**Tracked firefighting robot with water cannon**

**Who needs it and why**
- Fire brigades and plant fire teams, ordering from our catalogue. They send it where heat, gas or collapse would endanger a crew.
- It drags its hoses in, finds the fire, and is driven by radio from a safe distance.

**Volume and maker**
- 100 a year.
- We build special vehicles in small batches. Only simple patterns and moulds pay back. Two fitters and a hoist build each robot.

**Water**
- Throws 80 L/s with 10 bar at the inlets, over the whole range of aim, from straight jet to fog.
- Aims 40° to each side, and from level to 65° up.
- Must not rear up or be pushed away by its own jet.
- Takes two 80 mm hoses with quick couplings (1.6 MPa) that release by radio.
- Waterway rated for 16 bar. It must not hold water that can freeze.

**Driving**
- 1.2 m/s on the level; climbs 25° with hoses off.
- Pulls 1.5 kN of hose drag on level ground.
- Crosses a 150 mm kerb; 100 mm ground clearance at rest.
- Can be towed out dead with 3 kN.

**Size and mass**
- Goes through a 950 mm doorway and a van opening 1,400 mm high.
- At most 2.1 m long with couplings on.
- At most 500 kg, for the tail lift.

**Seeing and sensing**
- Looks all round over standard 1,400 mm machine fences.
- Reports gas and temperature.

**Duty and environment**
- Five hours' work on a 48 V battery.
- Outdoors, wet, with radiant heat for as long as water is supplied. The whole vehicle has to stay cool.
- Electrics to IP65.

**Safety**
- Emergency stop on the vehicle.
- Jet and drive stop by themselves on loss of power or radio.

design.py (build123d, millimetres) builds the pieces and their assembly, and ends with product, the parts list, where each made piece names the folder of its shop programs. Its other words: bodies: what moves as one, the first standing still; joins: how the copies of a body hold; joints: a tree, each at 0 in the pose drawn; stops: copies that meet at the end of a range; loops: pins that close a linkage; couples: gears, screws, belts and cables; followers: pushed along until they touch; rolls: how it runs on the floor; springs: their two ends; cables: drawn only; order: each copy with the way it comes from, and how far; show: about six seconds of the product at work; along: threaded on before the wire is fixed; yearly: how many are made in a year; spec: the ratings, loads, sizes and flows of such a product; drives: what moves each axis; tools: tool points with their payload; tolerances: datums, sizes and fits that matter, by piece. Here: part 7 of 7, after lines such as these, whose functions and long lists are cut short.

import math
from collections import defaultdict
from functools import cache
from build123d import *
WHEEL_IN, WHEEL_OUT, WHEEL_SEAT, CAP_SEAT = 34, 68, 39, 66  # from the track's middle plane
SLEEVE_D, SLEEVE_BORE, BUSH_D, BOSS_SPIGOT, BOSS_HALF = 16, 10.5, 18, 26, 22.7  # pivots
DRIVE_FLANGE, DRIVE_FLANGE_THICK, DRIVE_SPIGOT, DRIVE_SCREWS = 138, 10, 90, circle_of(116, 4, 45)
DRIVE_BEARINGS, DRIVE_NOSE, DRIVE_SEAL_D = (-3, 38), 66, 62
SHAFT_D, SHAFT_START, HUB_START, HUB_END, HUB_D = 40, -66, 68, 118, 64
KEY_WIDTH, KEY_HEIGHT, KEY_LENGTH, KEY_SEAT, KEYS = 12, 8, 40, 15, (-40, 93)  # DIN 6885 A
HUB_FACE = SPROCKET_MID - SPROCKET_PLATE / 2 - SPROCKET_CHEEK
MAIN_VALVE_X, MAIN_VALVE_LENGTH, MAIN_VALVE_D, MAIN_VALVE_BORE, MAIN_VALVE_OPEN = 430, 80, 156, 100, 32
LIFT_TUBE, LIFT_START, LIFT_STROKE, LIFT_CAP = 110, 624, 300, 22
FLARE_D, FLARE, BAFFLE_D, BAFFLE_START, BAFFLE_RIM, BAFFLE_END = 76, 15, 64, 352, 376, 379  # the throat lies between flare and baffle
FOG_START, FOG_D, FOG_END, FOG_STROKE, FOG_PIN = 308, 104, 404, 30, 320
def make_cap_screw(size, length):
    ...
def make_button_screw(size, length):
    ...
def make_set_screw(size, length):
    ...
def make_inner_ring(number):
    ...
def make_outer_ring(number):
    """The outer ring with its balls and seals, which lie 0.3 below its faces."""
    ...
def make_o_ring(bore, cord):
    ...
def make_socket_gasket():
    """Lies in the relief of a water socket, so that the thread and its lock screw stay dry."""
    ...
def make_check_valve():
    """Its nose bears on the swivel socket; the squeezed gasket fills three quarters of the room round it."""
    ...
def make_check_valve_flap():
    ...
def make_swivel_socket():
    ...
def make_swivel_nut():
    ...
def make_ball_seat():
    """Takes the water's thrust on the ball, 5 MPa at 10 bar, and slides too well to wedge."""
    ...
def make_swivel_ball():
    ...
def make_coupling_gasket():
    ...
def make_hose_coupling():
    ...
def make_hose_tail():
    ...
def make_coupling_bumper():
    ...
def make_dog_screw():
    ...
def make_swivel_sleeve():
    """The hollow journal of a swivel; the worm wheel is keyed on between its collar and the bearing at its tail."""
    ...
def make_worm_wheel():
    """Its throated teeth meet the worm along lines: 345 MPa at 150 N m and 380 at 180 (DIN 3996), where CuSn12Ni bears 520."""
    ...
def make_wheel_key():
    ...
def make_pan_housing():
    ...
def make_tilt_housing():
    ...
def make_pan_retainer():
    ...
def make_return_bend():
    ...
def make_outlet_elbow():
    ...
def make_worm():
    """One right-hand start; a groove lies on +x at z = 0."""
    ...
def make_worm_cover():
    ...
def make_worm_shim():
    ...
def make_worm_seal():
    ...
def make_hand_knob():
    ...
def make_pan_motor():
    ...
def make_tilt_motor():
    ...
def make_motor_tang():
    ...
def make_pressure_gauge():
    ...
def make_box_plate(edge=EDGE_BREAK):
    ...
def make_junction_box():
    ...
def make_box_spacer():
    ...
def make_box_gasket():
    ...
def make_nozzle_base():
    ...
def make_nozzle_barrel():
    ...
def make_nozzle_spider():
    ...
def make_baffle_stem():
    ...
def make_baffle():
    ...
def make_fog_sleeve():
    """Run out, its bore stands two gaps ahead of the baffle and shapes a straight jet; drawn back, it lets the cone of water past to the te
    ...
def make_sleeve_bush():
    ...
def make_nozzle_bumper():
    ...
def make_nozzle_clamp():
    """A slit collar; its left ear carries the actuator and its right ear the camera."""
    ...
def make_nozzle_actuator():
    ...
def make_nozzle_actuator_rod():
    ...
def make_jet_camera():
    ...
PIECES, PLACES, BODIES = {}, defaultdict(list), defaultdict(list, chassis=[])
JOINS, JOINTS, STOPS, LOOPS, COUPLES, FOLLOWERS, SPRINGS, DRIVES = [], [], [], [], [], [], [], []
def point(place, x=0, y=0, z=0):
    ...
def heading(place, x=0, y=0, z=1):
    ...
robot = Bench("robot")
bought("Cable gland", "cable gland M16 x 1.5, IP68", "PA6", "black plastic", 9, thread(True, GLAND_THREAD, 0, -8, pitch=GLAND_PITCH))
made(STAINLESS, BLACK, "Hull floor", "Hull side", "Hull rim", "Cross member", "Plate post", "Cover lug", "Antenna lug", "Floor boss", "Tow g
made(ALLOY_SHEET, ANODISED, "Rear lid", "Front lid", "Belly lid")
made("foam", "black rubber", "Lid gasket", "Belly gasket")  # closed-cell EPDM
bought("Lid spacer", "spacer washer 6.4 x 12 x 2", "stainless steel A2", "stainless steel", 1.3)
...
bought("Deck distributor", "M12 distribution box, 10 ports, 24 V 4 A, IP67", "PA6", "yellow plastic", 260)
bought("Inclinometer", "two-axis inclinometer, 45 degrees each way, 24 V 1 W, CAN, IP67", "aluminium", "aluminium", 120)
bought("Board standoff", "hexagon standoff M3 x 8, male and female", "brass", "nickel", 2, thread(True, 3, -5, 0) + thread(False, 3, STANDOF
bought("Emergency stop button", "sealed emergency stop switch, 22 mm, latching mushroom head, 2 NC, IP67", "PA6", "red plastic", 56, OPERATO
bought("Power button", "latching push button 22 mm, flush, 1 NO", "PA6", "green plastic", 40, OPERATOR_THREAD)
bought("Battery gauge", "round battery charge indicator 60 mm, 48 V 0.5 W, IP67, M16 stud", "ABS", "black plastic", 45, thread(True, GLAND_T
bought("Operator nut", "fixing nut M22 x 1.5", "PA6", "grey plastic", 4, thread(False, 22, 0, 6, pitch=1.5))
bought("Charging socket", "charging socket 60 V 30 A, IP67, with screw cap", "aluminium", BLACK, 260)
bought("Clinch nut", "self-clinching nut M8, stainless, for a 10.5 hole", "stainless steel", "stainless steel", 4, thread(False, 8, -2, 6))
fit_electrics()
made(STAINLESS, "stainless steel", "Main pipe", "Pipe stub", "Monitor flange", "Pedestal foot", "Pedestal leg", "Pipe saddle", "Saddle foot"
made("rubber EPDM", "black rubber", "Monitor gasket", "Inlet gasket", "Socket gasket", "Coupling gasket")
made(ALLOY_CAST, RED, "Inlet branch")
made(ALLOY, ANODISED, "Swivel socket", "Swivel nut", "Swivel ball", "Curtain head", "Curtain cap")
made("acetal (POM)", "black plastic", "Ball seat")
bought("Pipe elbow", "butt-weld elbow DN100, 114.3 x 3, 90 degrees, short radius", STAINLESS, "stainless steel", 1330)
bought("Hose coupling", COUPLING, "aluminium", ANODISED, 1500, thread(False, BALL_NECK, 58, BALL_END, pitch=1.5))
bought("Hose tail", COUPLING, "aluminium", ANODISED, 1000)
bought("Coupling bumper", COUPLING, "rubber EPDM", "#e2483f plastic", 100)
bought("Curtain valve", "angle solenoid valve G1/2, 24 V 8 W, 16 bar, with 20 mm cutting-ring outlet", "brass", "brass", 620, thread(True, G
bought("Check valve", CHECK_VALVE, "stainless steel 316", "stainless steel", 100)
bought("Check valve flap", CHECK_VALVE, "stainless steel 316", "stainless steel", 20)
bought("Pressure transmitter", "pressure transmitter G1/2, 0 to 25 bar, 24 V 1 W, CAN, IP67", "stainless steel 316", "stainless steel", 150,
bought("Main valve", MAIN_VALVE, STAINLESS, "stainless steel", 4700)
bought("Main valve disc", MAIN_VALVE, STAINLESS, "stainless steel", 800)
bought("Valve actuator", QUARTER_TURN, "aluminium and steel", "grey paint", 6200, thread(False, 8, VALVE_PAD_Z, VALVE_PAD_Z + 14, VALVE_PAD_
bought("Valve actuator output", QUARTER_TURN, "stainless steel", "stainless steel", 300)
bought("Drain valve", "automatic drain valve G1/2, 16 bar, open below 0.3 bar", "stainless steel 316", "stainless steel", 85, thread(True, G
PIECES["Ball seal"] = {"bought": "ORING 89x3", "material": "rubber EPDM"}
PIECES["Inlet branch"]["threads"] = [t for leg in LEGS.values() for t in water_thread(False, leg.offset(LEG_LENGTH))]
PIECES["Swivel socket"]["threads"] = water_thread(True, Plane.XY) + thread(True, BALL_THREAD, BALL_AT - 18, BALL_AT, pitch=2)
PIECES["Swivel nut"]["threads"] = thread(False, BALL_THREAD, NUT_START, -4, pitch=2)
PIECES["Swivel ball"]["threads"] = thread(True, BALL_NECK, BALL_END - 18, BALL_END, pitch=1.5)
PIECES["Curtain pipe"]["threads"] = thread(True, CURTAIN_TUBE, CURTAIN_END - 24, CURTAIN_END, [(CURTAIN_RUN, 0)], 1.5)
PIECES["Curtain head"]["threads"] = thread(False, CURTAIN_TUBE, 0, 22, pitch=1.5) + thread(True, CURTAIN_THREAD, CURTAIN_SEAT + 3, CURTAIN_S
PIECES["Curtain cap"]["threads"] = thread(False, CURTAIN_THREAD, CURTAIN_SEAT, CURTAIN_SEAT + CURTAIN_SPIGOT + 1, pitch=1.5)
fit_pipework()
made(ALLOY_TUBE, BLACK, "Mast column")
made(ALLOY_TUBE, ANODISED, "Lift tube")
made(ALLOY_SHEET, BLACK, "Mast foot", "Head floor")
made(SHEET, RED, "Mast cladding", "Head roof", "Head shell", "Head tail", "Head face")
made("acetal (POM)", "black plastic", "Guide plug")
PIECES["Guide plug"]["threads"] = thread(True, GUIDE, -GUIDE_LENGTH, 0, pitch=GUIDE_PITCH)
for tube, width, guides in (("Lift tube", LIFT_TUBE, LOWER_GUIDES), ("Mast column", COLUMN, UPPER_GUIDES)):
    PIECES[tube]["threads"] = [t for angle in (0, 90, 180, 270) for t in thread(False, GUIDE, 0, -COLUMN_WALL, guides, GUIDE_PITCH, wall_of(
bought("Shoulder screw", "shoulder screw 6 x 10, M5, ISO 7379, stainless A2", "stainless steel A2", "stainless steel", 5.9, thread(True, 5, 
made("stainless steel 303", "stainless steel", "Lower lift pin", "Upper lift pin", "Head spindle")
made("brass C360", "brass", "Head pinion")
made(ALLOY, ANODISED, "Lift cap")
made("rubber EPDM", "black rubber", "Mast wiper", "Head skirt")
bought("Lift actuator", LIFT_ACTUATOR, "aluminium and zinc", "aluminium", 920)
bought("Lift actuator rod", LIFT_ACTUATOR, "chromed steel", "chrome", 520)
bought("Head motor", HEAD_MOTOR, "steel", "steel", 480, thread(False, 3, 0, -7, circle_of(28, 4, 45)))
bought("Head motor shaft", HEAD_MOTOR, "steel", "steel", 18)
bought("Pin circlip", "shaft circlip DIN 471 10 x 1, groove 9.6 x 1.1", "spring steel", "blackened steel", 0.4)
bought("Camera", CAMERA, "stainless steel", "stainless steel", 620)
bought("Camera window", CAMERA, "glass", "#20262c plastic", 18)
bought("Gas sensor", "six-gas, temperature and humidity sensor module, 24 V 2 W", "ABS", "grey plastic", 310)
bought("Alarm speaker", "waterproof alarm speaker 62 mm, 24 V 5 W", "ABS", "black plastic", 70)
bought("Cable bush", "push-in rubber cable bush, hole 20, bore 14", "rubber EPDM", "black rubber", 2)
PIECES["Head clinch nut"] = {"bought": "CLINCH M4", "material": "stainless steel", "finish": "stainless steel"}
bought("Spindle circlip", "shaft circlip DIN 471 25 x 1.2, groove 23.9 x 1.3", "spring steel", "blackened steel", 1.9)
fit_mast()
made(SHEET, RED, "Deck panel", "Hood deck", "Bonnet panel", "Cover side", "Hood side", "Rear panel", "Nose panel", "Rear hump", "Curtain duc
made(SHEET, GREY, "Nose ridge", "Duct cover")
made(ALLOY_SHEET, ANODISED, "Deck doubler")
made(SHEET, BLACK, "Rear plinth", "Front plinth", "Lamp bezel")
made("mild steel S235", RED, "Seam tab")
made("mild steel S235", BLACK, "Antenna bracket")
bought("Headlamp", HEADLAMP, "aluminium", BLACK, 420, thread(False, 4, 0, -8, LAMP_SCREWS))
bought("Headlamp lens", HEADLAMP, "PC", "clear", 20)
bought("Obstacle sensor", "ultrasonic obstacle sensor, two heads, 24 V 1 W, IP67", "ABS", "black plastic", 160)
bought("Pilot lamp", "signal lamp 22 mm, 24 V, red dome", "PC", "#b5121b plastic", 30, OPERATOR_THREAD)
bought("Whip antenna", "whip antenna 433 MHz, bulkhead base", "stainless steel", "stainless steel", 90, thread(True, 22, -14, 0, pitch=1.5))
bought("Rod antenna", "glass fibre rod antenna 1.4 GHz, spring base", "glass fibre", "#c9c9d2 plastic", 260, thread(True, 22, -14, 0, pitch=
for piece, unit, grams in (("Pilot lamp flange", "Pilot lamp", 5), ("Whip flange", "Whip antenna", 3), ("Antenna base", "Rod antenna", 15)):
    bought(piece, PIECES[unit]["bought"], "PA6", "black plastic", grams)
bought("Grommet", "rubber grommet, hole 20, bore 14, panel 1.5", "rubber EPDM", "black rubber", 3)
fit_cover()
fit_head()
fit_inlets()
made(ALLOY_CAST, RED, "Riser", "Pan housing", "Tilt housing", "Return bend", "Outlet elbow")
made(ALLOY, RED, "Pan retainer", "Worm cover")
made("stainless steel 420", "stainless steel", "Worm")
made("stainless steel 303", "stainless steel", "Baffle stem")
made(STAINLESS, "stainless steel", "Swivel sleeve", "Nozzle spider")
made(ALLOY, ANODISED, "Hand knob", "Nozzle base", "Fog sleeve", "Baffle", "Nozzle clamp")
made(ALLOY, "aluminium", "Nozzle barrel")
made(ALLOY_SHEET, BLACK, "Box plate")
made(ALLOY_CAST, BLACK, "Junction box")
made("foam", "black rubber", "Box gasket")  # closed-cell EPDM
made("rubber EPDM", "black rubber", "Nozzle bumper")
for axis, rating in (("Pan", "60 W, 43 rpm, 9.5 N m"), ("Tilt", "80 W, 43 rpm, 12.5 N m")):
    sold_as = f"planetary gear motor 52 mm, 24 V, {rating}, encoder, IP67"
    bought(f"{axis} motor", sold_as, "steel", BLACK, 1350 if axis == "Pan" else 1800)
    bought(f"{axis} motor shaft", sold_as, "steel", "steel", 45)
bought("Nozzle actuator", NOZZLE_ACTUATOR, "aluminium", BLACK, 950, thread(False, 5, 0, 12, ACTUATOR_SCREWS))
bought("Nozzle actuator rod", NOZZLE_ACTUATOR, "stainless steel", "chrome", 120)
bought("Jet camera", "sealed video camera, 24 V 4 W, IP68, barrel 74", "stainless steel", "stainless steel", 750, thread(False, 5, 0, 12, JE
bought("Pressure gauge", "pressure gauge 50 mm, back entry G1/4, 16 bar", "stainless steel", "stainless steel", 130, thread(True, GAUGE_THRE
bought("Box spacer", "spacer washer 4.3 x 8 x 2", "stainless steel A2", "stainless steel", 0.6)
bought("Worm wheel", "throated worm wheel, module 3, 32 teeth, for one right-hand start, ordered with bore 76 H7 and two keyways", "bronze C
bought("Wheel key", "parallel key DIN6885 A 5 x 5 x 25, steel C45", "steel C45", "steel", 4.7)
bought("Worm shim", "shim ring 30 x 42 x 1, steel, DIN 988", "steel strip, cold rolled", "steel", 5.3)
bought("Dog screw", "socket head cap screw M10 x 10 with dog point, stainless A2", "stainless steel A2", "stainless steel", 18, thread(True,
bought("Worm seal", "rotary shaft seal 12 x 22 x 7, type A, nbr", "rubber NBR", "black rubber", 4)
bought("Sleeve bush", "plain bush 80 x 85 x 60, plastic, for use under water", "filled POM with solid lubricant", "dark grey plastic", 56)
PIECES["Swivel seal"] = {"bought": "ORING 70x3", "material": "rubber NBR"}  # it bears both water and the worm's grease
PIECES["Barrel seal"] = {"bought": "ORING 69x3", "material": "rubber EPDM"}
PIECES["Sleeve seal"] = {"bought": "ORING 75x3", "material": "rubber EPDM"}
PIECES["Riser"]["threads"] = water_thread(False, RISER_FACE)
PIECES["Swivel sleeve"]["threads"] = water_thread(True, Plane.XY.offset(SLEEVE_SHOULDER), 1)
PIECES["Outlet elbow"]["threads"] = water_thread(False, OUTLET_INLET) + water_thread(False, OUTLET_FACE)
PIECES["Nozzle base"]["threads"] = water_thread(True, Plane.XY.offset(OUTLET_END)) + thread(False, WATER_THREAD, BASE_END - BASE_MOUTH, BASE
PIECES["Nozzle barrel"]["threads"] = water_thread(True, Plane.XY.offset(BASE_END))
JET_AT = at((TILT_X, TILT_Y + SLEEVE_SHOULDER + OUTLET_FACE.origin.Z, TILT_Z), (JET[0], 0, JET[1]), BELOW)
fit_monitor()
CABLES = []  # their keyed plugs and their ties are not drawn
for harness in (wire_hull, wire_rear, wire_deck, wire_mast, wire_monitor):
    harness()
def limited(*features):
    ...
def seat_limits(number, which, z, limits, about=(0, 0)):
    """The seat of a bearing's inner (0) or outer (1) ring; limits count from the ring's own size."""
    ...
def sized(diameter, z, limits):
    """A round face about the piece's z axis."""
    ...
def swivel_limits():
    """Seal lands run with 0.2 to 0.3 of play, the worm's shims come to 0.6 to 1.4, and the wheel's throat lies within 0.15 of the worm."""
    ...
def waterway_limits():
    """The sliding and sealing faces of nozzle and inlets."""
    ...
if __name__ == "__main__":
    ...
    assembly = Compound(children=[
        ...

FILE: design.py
        *[place * make_button_screw(4, 8) for place in PLACES["Button screw M4x8, nylon patch"]],  # Button screw M4x8, nylon patch
        *[place * make_check_valve() for place in PLACES["Check valve"]],  # Check valve
        *[place * make_check_valve_flap() for place in PLACES["Check valve flap"]],  # Check valve flap
        *[place * make_socket_gasket() for place in PLACES["Socket gasket"]],  # Socket gasket
        *[place * make_swivel_socket() for place in PLACES["Swivel socket"]],  # Swivel socket
        *[place * make_o_ring(89, 3) for place in PLACES["Ball seal"]],  # Ball seal
        *[place * make_swivel_nut() for place in PLACES["Swivel nut"]],  # Swivel nut
        *[place * make_ball_seat() for place in PLACES["Ball seat"]],  # Ball seat
        *[place * make_swivel_ball() for place in PLACES["Swivel ball"]],  # Swivel ball
        *[place * make_coupling_gasket() for place in PLACES["Coupling gasket"]],  # Coupling gasket
        *[place * make_hose_coupling() for place in PLACES["Hose coupling"]],  # Hose coupling
        *[place * make_hose_tail() for place in PLACES["Hose tail"]],  # Hose tail
        *[place * make_coupling_bumper() for place in PLACES["Coupling bumper"]],  # Coupling bumper
        *[place * make_pan_housing() for place in PLACES["Pan housing"]],  # Pan housing
        *[place * make_return_bend() for place in PLACES["Return bend"]],  # Return bend
        *[place * make_swivel_sleeve() for place in PLACES["Swivel sleeve"]],  # Swivel sleeve
        *[place * make_wheel_key() for place in PLACES["Wheel key"]],  # Wheel key
        *[place * make_worm_wheel() for place in PLACES["Worm wheel"]],  # Worm wheel
        *[place * make_inner_ring("6915") for place in PLACES["Bearing 6915 inner ring"]],  # Bearing 6915 inner ring
        *[place * make_outer_ring("6915") for place in PLACES["Bearing 6915 outer ring"]],  # Bearing 6915 outer ring
        *[place * make_o_ring(70, 3) for place in PLACES["Swivel seal"]],  # Swivel seal
        *[place * make_pan_retainer() for place in PLACES["Pan retainer"]],  # Pan retainer
        *[place * make_cap_screw(5, 16) for place in PLACES["Cap screw M5x16, thread lock"]],  # Cap screw M5x16, thread lock
        *[place * make_worm() for place in PLACES["Worm"]],  # Worm
        *[place * make_inner_ring("7004") for place in PLACES["Bearing 7004 inner ring"]],  # Bearing 7004 inner ring
        *[place * make_outer_ring("7004") for place in PLACES["Bearing 7004 outer ring"]],  # Bearing 7004 outer ring
        *[place * make_worm_cover() for place in PLACES["Worm cover"]],  # Worm cover
        *[place * make_worm_shim() for place in PLACES["Worm shim"]],  # Worm shim
        *[place * make_worm_seal() for place in PLACES["Worm seal"]],  # Worm seal
        *[place * make_hand_knob() for place in PLACES["Hand knob"]],  # Hand knob
        *[place * make_set_screw(5, 8) for place in PLACES["Set screw M5x8, thread lock"]],  # Set screw M5x8, thread lock
        *[place * make_pan_motor() for place in PLACES["Pan motor"]],  # Pan motor
        *[place * make_motor_tang() for place in PLACES["Pan motor shaft"]],  # Pan motor shaft
        *[place * make_tilt_housing() for place in PLACES["Tilt housing"]],  # Tilt housing
        *[place * make_outlet_elbow() for place in PLACES["Outlet elbow"]],  # Outlet elbow
        *[place * make_dog_screw() for place in PLACES["Dog screw"]],  # Dog screw
        *[place * make_tilt_motor() for place in PLACES["Tilt motor"]],  # Tilt motor
        *[place * make_motor_tang() for place in PLACES["Tilt motor shaft"]],  # Tilt motor shaft
        *[place * make_pressure_gauge() for place in PLACES["Pressure gauge"]],  # Pressure gauge
        *[place * make_box_plate() for place in PLACES["Box plate"]],  # Box plate
        *[place * make_box_gasket() for place in PLACES["Box gasket"]],  # Box gasket
        *[place * make_junction_box() for place in PLACES["Junction box"]],  # Junction box
        *[place * make_box_spacer() for place in PLACES["Box spacer"]],  # Box spacer
        *[place * make_button_screw(4, 16) for place in PLACES["Button screw M4x16, nylon patch"]],  # Button screw M4x16, nylon patch
        *[place * make_cap_screw(5, 12) for place in PLACES["Cap screw M5x12, thread lock"]],  # Cap screw M5x12, thread lock
        *[place * make_nozzle_base() for place in PLACES["Nozzle base"]],  # Nozzle base
        *[place * make_baffle_stem() for place in PLACES["Baffle stem"]],  # Baffle stem
        *[place * make_nozzle_spider() for place in PLACES["Nozzle spider"]],  # Nozzle spider
        *[place * make_nozzle_barrel() for place in PLACES["Nozzle barrel"]],  # Nozzle barrel
        *[place * make_o_ring(69, 3) for place in PLACES["Barrel seal"]],  # Barrel seal
        *[place * make_nozzle_clamp() for place in PLACES["Nozzle clamp"]],  # Nozzle clamp
        *[place * make_cap_screw(6, 30) for place in PLACES["Cap screw M6x30, thread lock"]],  # Cap screw M6x30, thread lock
        *[place * make_nozzle_actuator() for place in PLACES["Nozzle actuator"]],  # Nozzle actuator
        *[place * make_nozzle_actuator_rod() for place in PLACES["Nozzle actuator rod"]],  # Nozzle actuator rod
        *[place * make_o_ring(75, 3) for place in PLACES["Sleeve seal"]],  # Sleeve seal
        *[place * make_fog_sleeve() for place in PLACES["Fog sleeve"]],  # Fog sleeve
        *[place * make_sleeve_bush() for place in PLACES["Sleeve bush"]],  # Sleeve bush
        *[place * make_jet_camera() for place in PLACES["Jet camera"]],  # Jet camera
        *[place * make_cap_screw(5, 30) for place in PLACES["Cap screw M5x30, thread lock"]],  # Cap screw M5x30, thread lock
        *[place * make_baffle() for place in PLACES["Baffle"]],  # Baffle
        *[place * make_cap_screw(10, 45) for place in PLACES["Cap screw M10x45, thread lock"]],  # Cap screw M10x45, thread lock
        *[place * make_nozzle_bumper() for place in PLACES["Nozzle bumper"]],  # Nozzle bumper
        *[place * make_set_screw(8, 8) for place in PLACES["Set screw M8x8, thread lock"]],  # Set screw M8x8, thread lock
    ])

product = {
    "name": "Tracked firefighting robot with water monitor",
    "yearly": 100,
    "pieces": PIECES,
    "bodies": dict(BODIES),
    "joins": JOINS,
    "joints": JOINTS,
    "stops": STOPS,
    "loops": LOOPS,
    "couples": COUPLES,
    "followers": FOLLOWERS,
    "springs": SPRINGS,
    "drives": DRIVES,
    "rolls": {"along": [1, 0, 0], "wheels": GROUND_WHEELS},
    "tools": [{"on": "Baffle-1", "at": point(JET_AT, 10, 0, BAFFLE_END), "payload_kg": 1.5}],  # the water in the nozzle
    # 48 V traction rail: battery (60 Ah, 160 A peak), 160 A fuse, contactor, two drivers (40 A, 80 A peak); 25 and 16 mm2.
    #   Each driver feeds its motor by the orange phase cable; the signal cable beside it carries Hall sensors, encoder
    #   and the 24 V 1 A brake output, which goes on from the motor's terminal box.
    # 48 V auxiliary outlet (fused 15 A in the battery) feeds the control converter. The power button closes the battery's
    #   isolator, and the charging socket (30 A) goes to its protection board.
    # 24 V control rail: converter (20 A) to the hull's board (10 A fuse; 5 A with all on). Each lead that leaves a board has a fuse of its own
    #   (1 to 2.5 A, on 3 A plugs), so a short takes down that lead alone. The plugs carry 24 V and CAN to both drivers, the command radio,
    #   the video transmitter, the sensor head (camera, gas sensor, speaker), the deck distributor and the monitor's board. The board's switches
    #   run headlamps, pilot lamps and curtain valve, by way of the distributor, and both coupling releases. The distributor also serves
    #   the nose camera, the jet camera, the obstacle sensor, the pressure transmitter and the inclinometer.
    # 24 V drive rail: a second converter (20 A) behind the contactor, with a lead of its own to each board (15 A fuses). A board's
    #   bridges are limited to 4, 4 and 2 A. Those in the hull run the head motor, the main valve's actuator and the lift actuator, those of
    #   the monitor the tilt motor, the pan motor and the nozzle actuator: 20 A with all six stalled. Both boards are alike, so some plugs stay free.
    #   Only the second and third bridges have analogue inputs, so the actuators with potentiometers hang on these; the first reads an encoder.
    # Keying: each inlet, the deck, head, video and stop leads have a plug that fits nowhere else; plugs that are alike have one pin-out.
    # 3.3 V rail: a converter on each board (1 A), for controller, CAN and encoders.
    # Stop: one contact of the stop button lies in series with the contactor's coil, so all eight drives lose their power: the brakes close and
    #   the main valve's spring shuts the jet off, while radio, cameras, curtain and hose releases stay alive; the other is read by the hull's board.
    # Homing: after each power-up pan, tilt and head creep to a stop at reduced current, and count from there.
    "cables": CABLES,
    "order": robot.steps,
    "show": [
        {"move": {"roll": SHOW_RUN, "left track": SHOW_TURN, "right track": SHOW_TURN}, "seconds": 1.4},
        {"move": {"mast lift": LIFT_STROKE, "head pan": 120, "tilt": 35}, "seconds": 1.4},
        {"move": {"pan": 40, "main valve": 90 - MAIN_VALVE_OPEN, "nozzle sleeve": -FOG_STROKE, "head pan": 40}, "seconds": 1.1},
        {"move": {"pan": -40, "main valve": -MAIN_VALVE_OPEN, "nozzle sleeve": 0, "head pan": -40}, "seconds": 1.4},
        {"move": {"pan": 0, "tilt": 0, "main valve": 0, "mast lift": 0, "head pan": 0}, "seconds": 1.1},
    ],
    "tolerances": {
        "Sprocket hub": limited({"at": [0, 0, HUB_FACE], "d": SHAFT_D, "size": "H7"}),
        "Drive shaft": limited(*[{"at": [-SHAFT_D / 2, 0, z], "size": "h7"} for z in KEYS], *[seat_limits("6009", 0, z + 8, (0.002, 0.018)) for z in DRIVE_BEARINGS]),  # k6
        "Drive housing": limited(seat_limits("6009", 1, DRIVE_BEARINGS[1], (0, 0.03)), sized(DRIVE_SEAL_D, DRIVE_NOSE - 5, "H8"), sized(DRIVE_SPIGOT, -5, "h9")),  # H7
        "Plate sleeve": limited(sized(SLEEVE_D - 0.08, 0, "h8")),
        **{axle: limited(*[seat_limits("3204", 0, way * (WHEEL_SEAT + 10), (-0.013, 0)) for way in (-1, 1)]) for axle in ("Wheel axle", "Idler axle", "Roller axle")},  # h6
        **{wheel: limited(seat_limits("3204", 1, WHEEL_SEAT + 10, (-0.033, -0.008))) for wheel in ("Road wheel", "Idler wheel", "Roller wheel")},  # N7
        "Head spindle": limited(seat_limits("6805", 0, -7, (0.002, 0.015))),  # k6
        "Lift cap": limited(seat_limits("6805", 1, -7, (0, 0.025))),  # H7
        **swivel_limits(),
        **waterway_limits(),
        # Each swivel sleeve's dog pockets are drilled through its riser or elbow once it is pulled tight, so no thread is timed.
    },
    "spec": {
        # The watts are the mean draw. IP65 is that of hull, junction box and each drive outside them; cover and head are vented and drain
        "grams": 380000, "size": [None, 845, 1270], "volts": 48, "watts": 550, "run_hours": 5, "ip": 65, "use": "vehicle, outdoor, wet",
        # The narrowest way for the water is the ring gap between flare and baffle: 2150 mm2, wherever the fog sleeve stands.
        "flows": [{"of": "water", "bar": 10, "in": point(tail, z=290), "out": point(JET_AT, 38, 0, BAFFLE_END), "bore": 10,
                   "open": {"main valve": 90 - MAIN_VALVE_OPEN}, "shut": {"main valve": -MAIN_VALVE_OPEN}} for tail in PLACES["Hose tail"]],
        # The jet of 80 L/s pushes back with 3.2 kN at 10 bar, and the robot rights itself with 1420 N m at 380 kg. So the main valve is never opened further than
        # would be safe with the pump's full 10 bar before it, for the elevation and the inclinometer's slope. On the flat, for a margin of 1.5, that is
        # 29 degrees of the valve with a level nozzle (3.1 bar there), 32 at 19 of elevation (4.1 bar), 37 at 30, 42 at 35, and wide open from 41.
        # Its spring shuts it in 3 s (5 bar of surge) on stop, on loss of power, radio or a reading, over 10 bar, and if the robot starts to rear.
        "loads": [{"in": "Main pipe-1", "bar": 16}, {"on": "Towing eye-1", "newtons": 3000, "way": [-1, 0, 0]},
                  {"on": "Outlet elbow-1", "newtons": 3200, "way": heading(JET_AT, z=-1)}],
    },
}
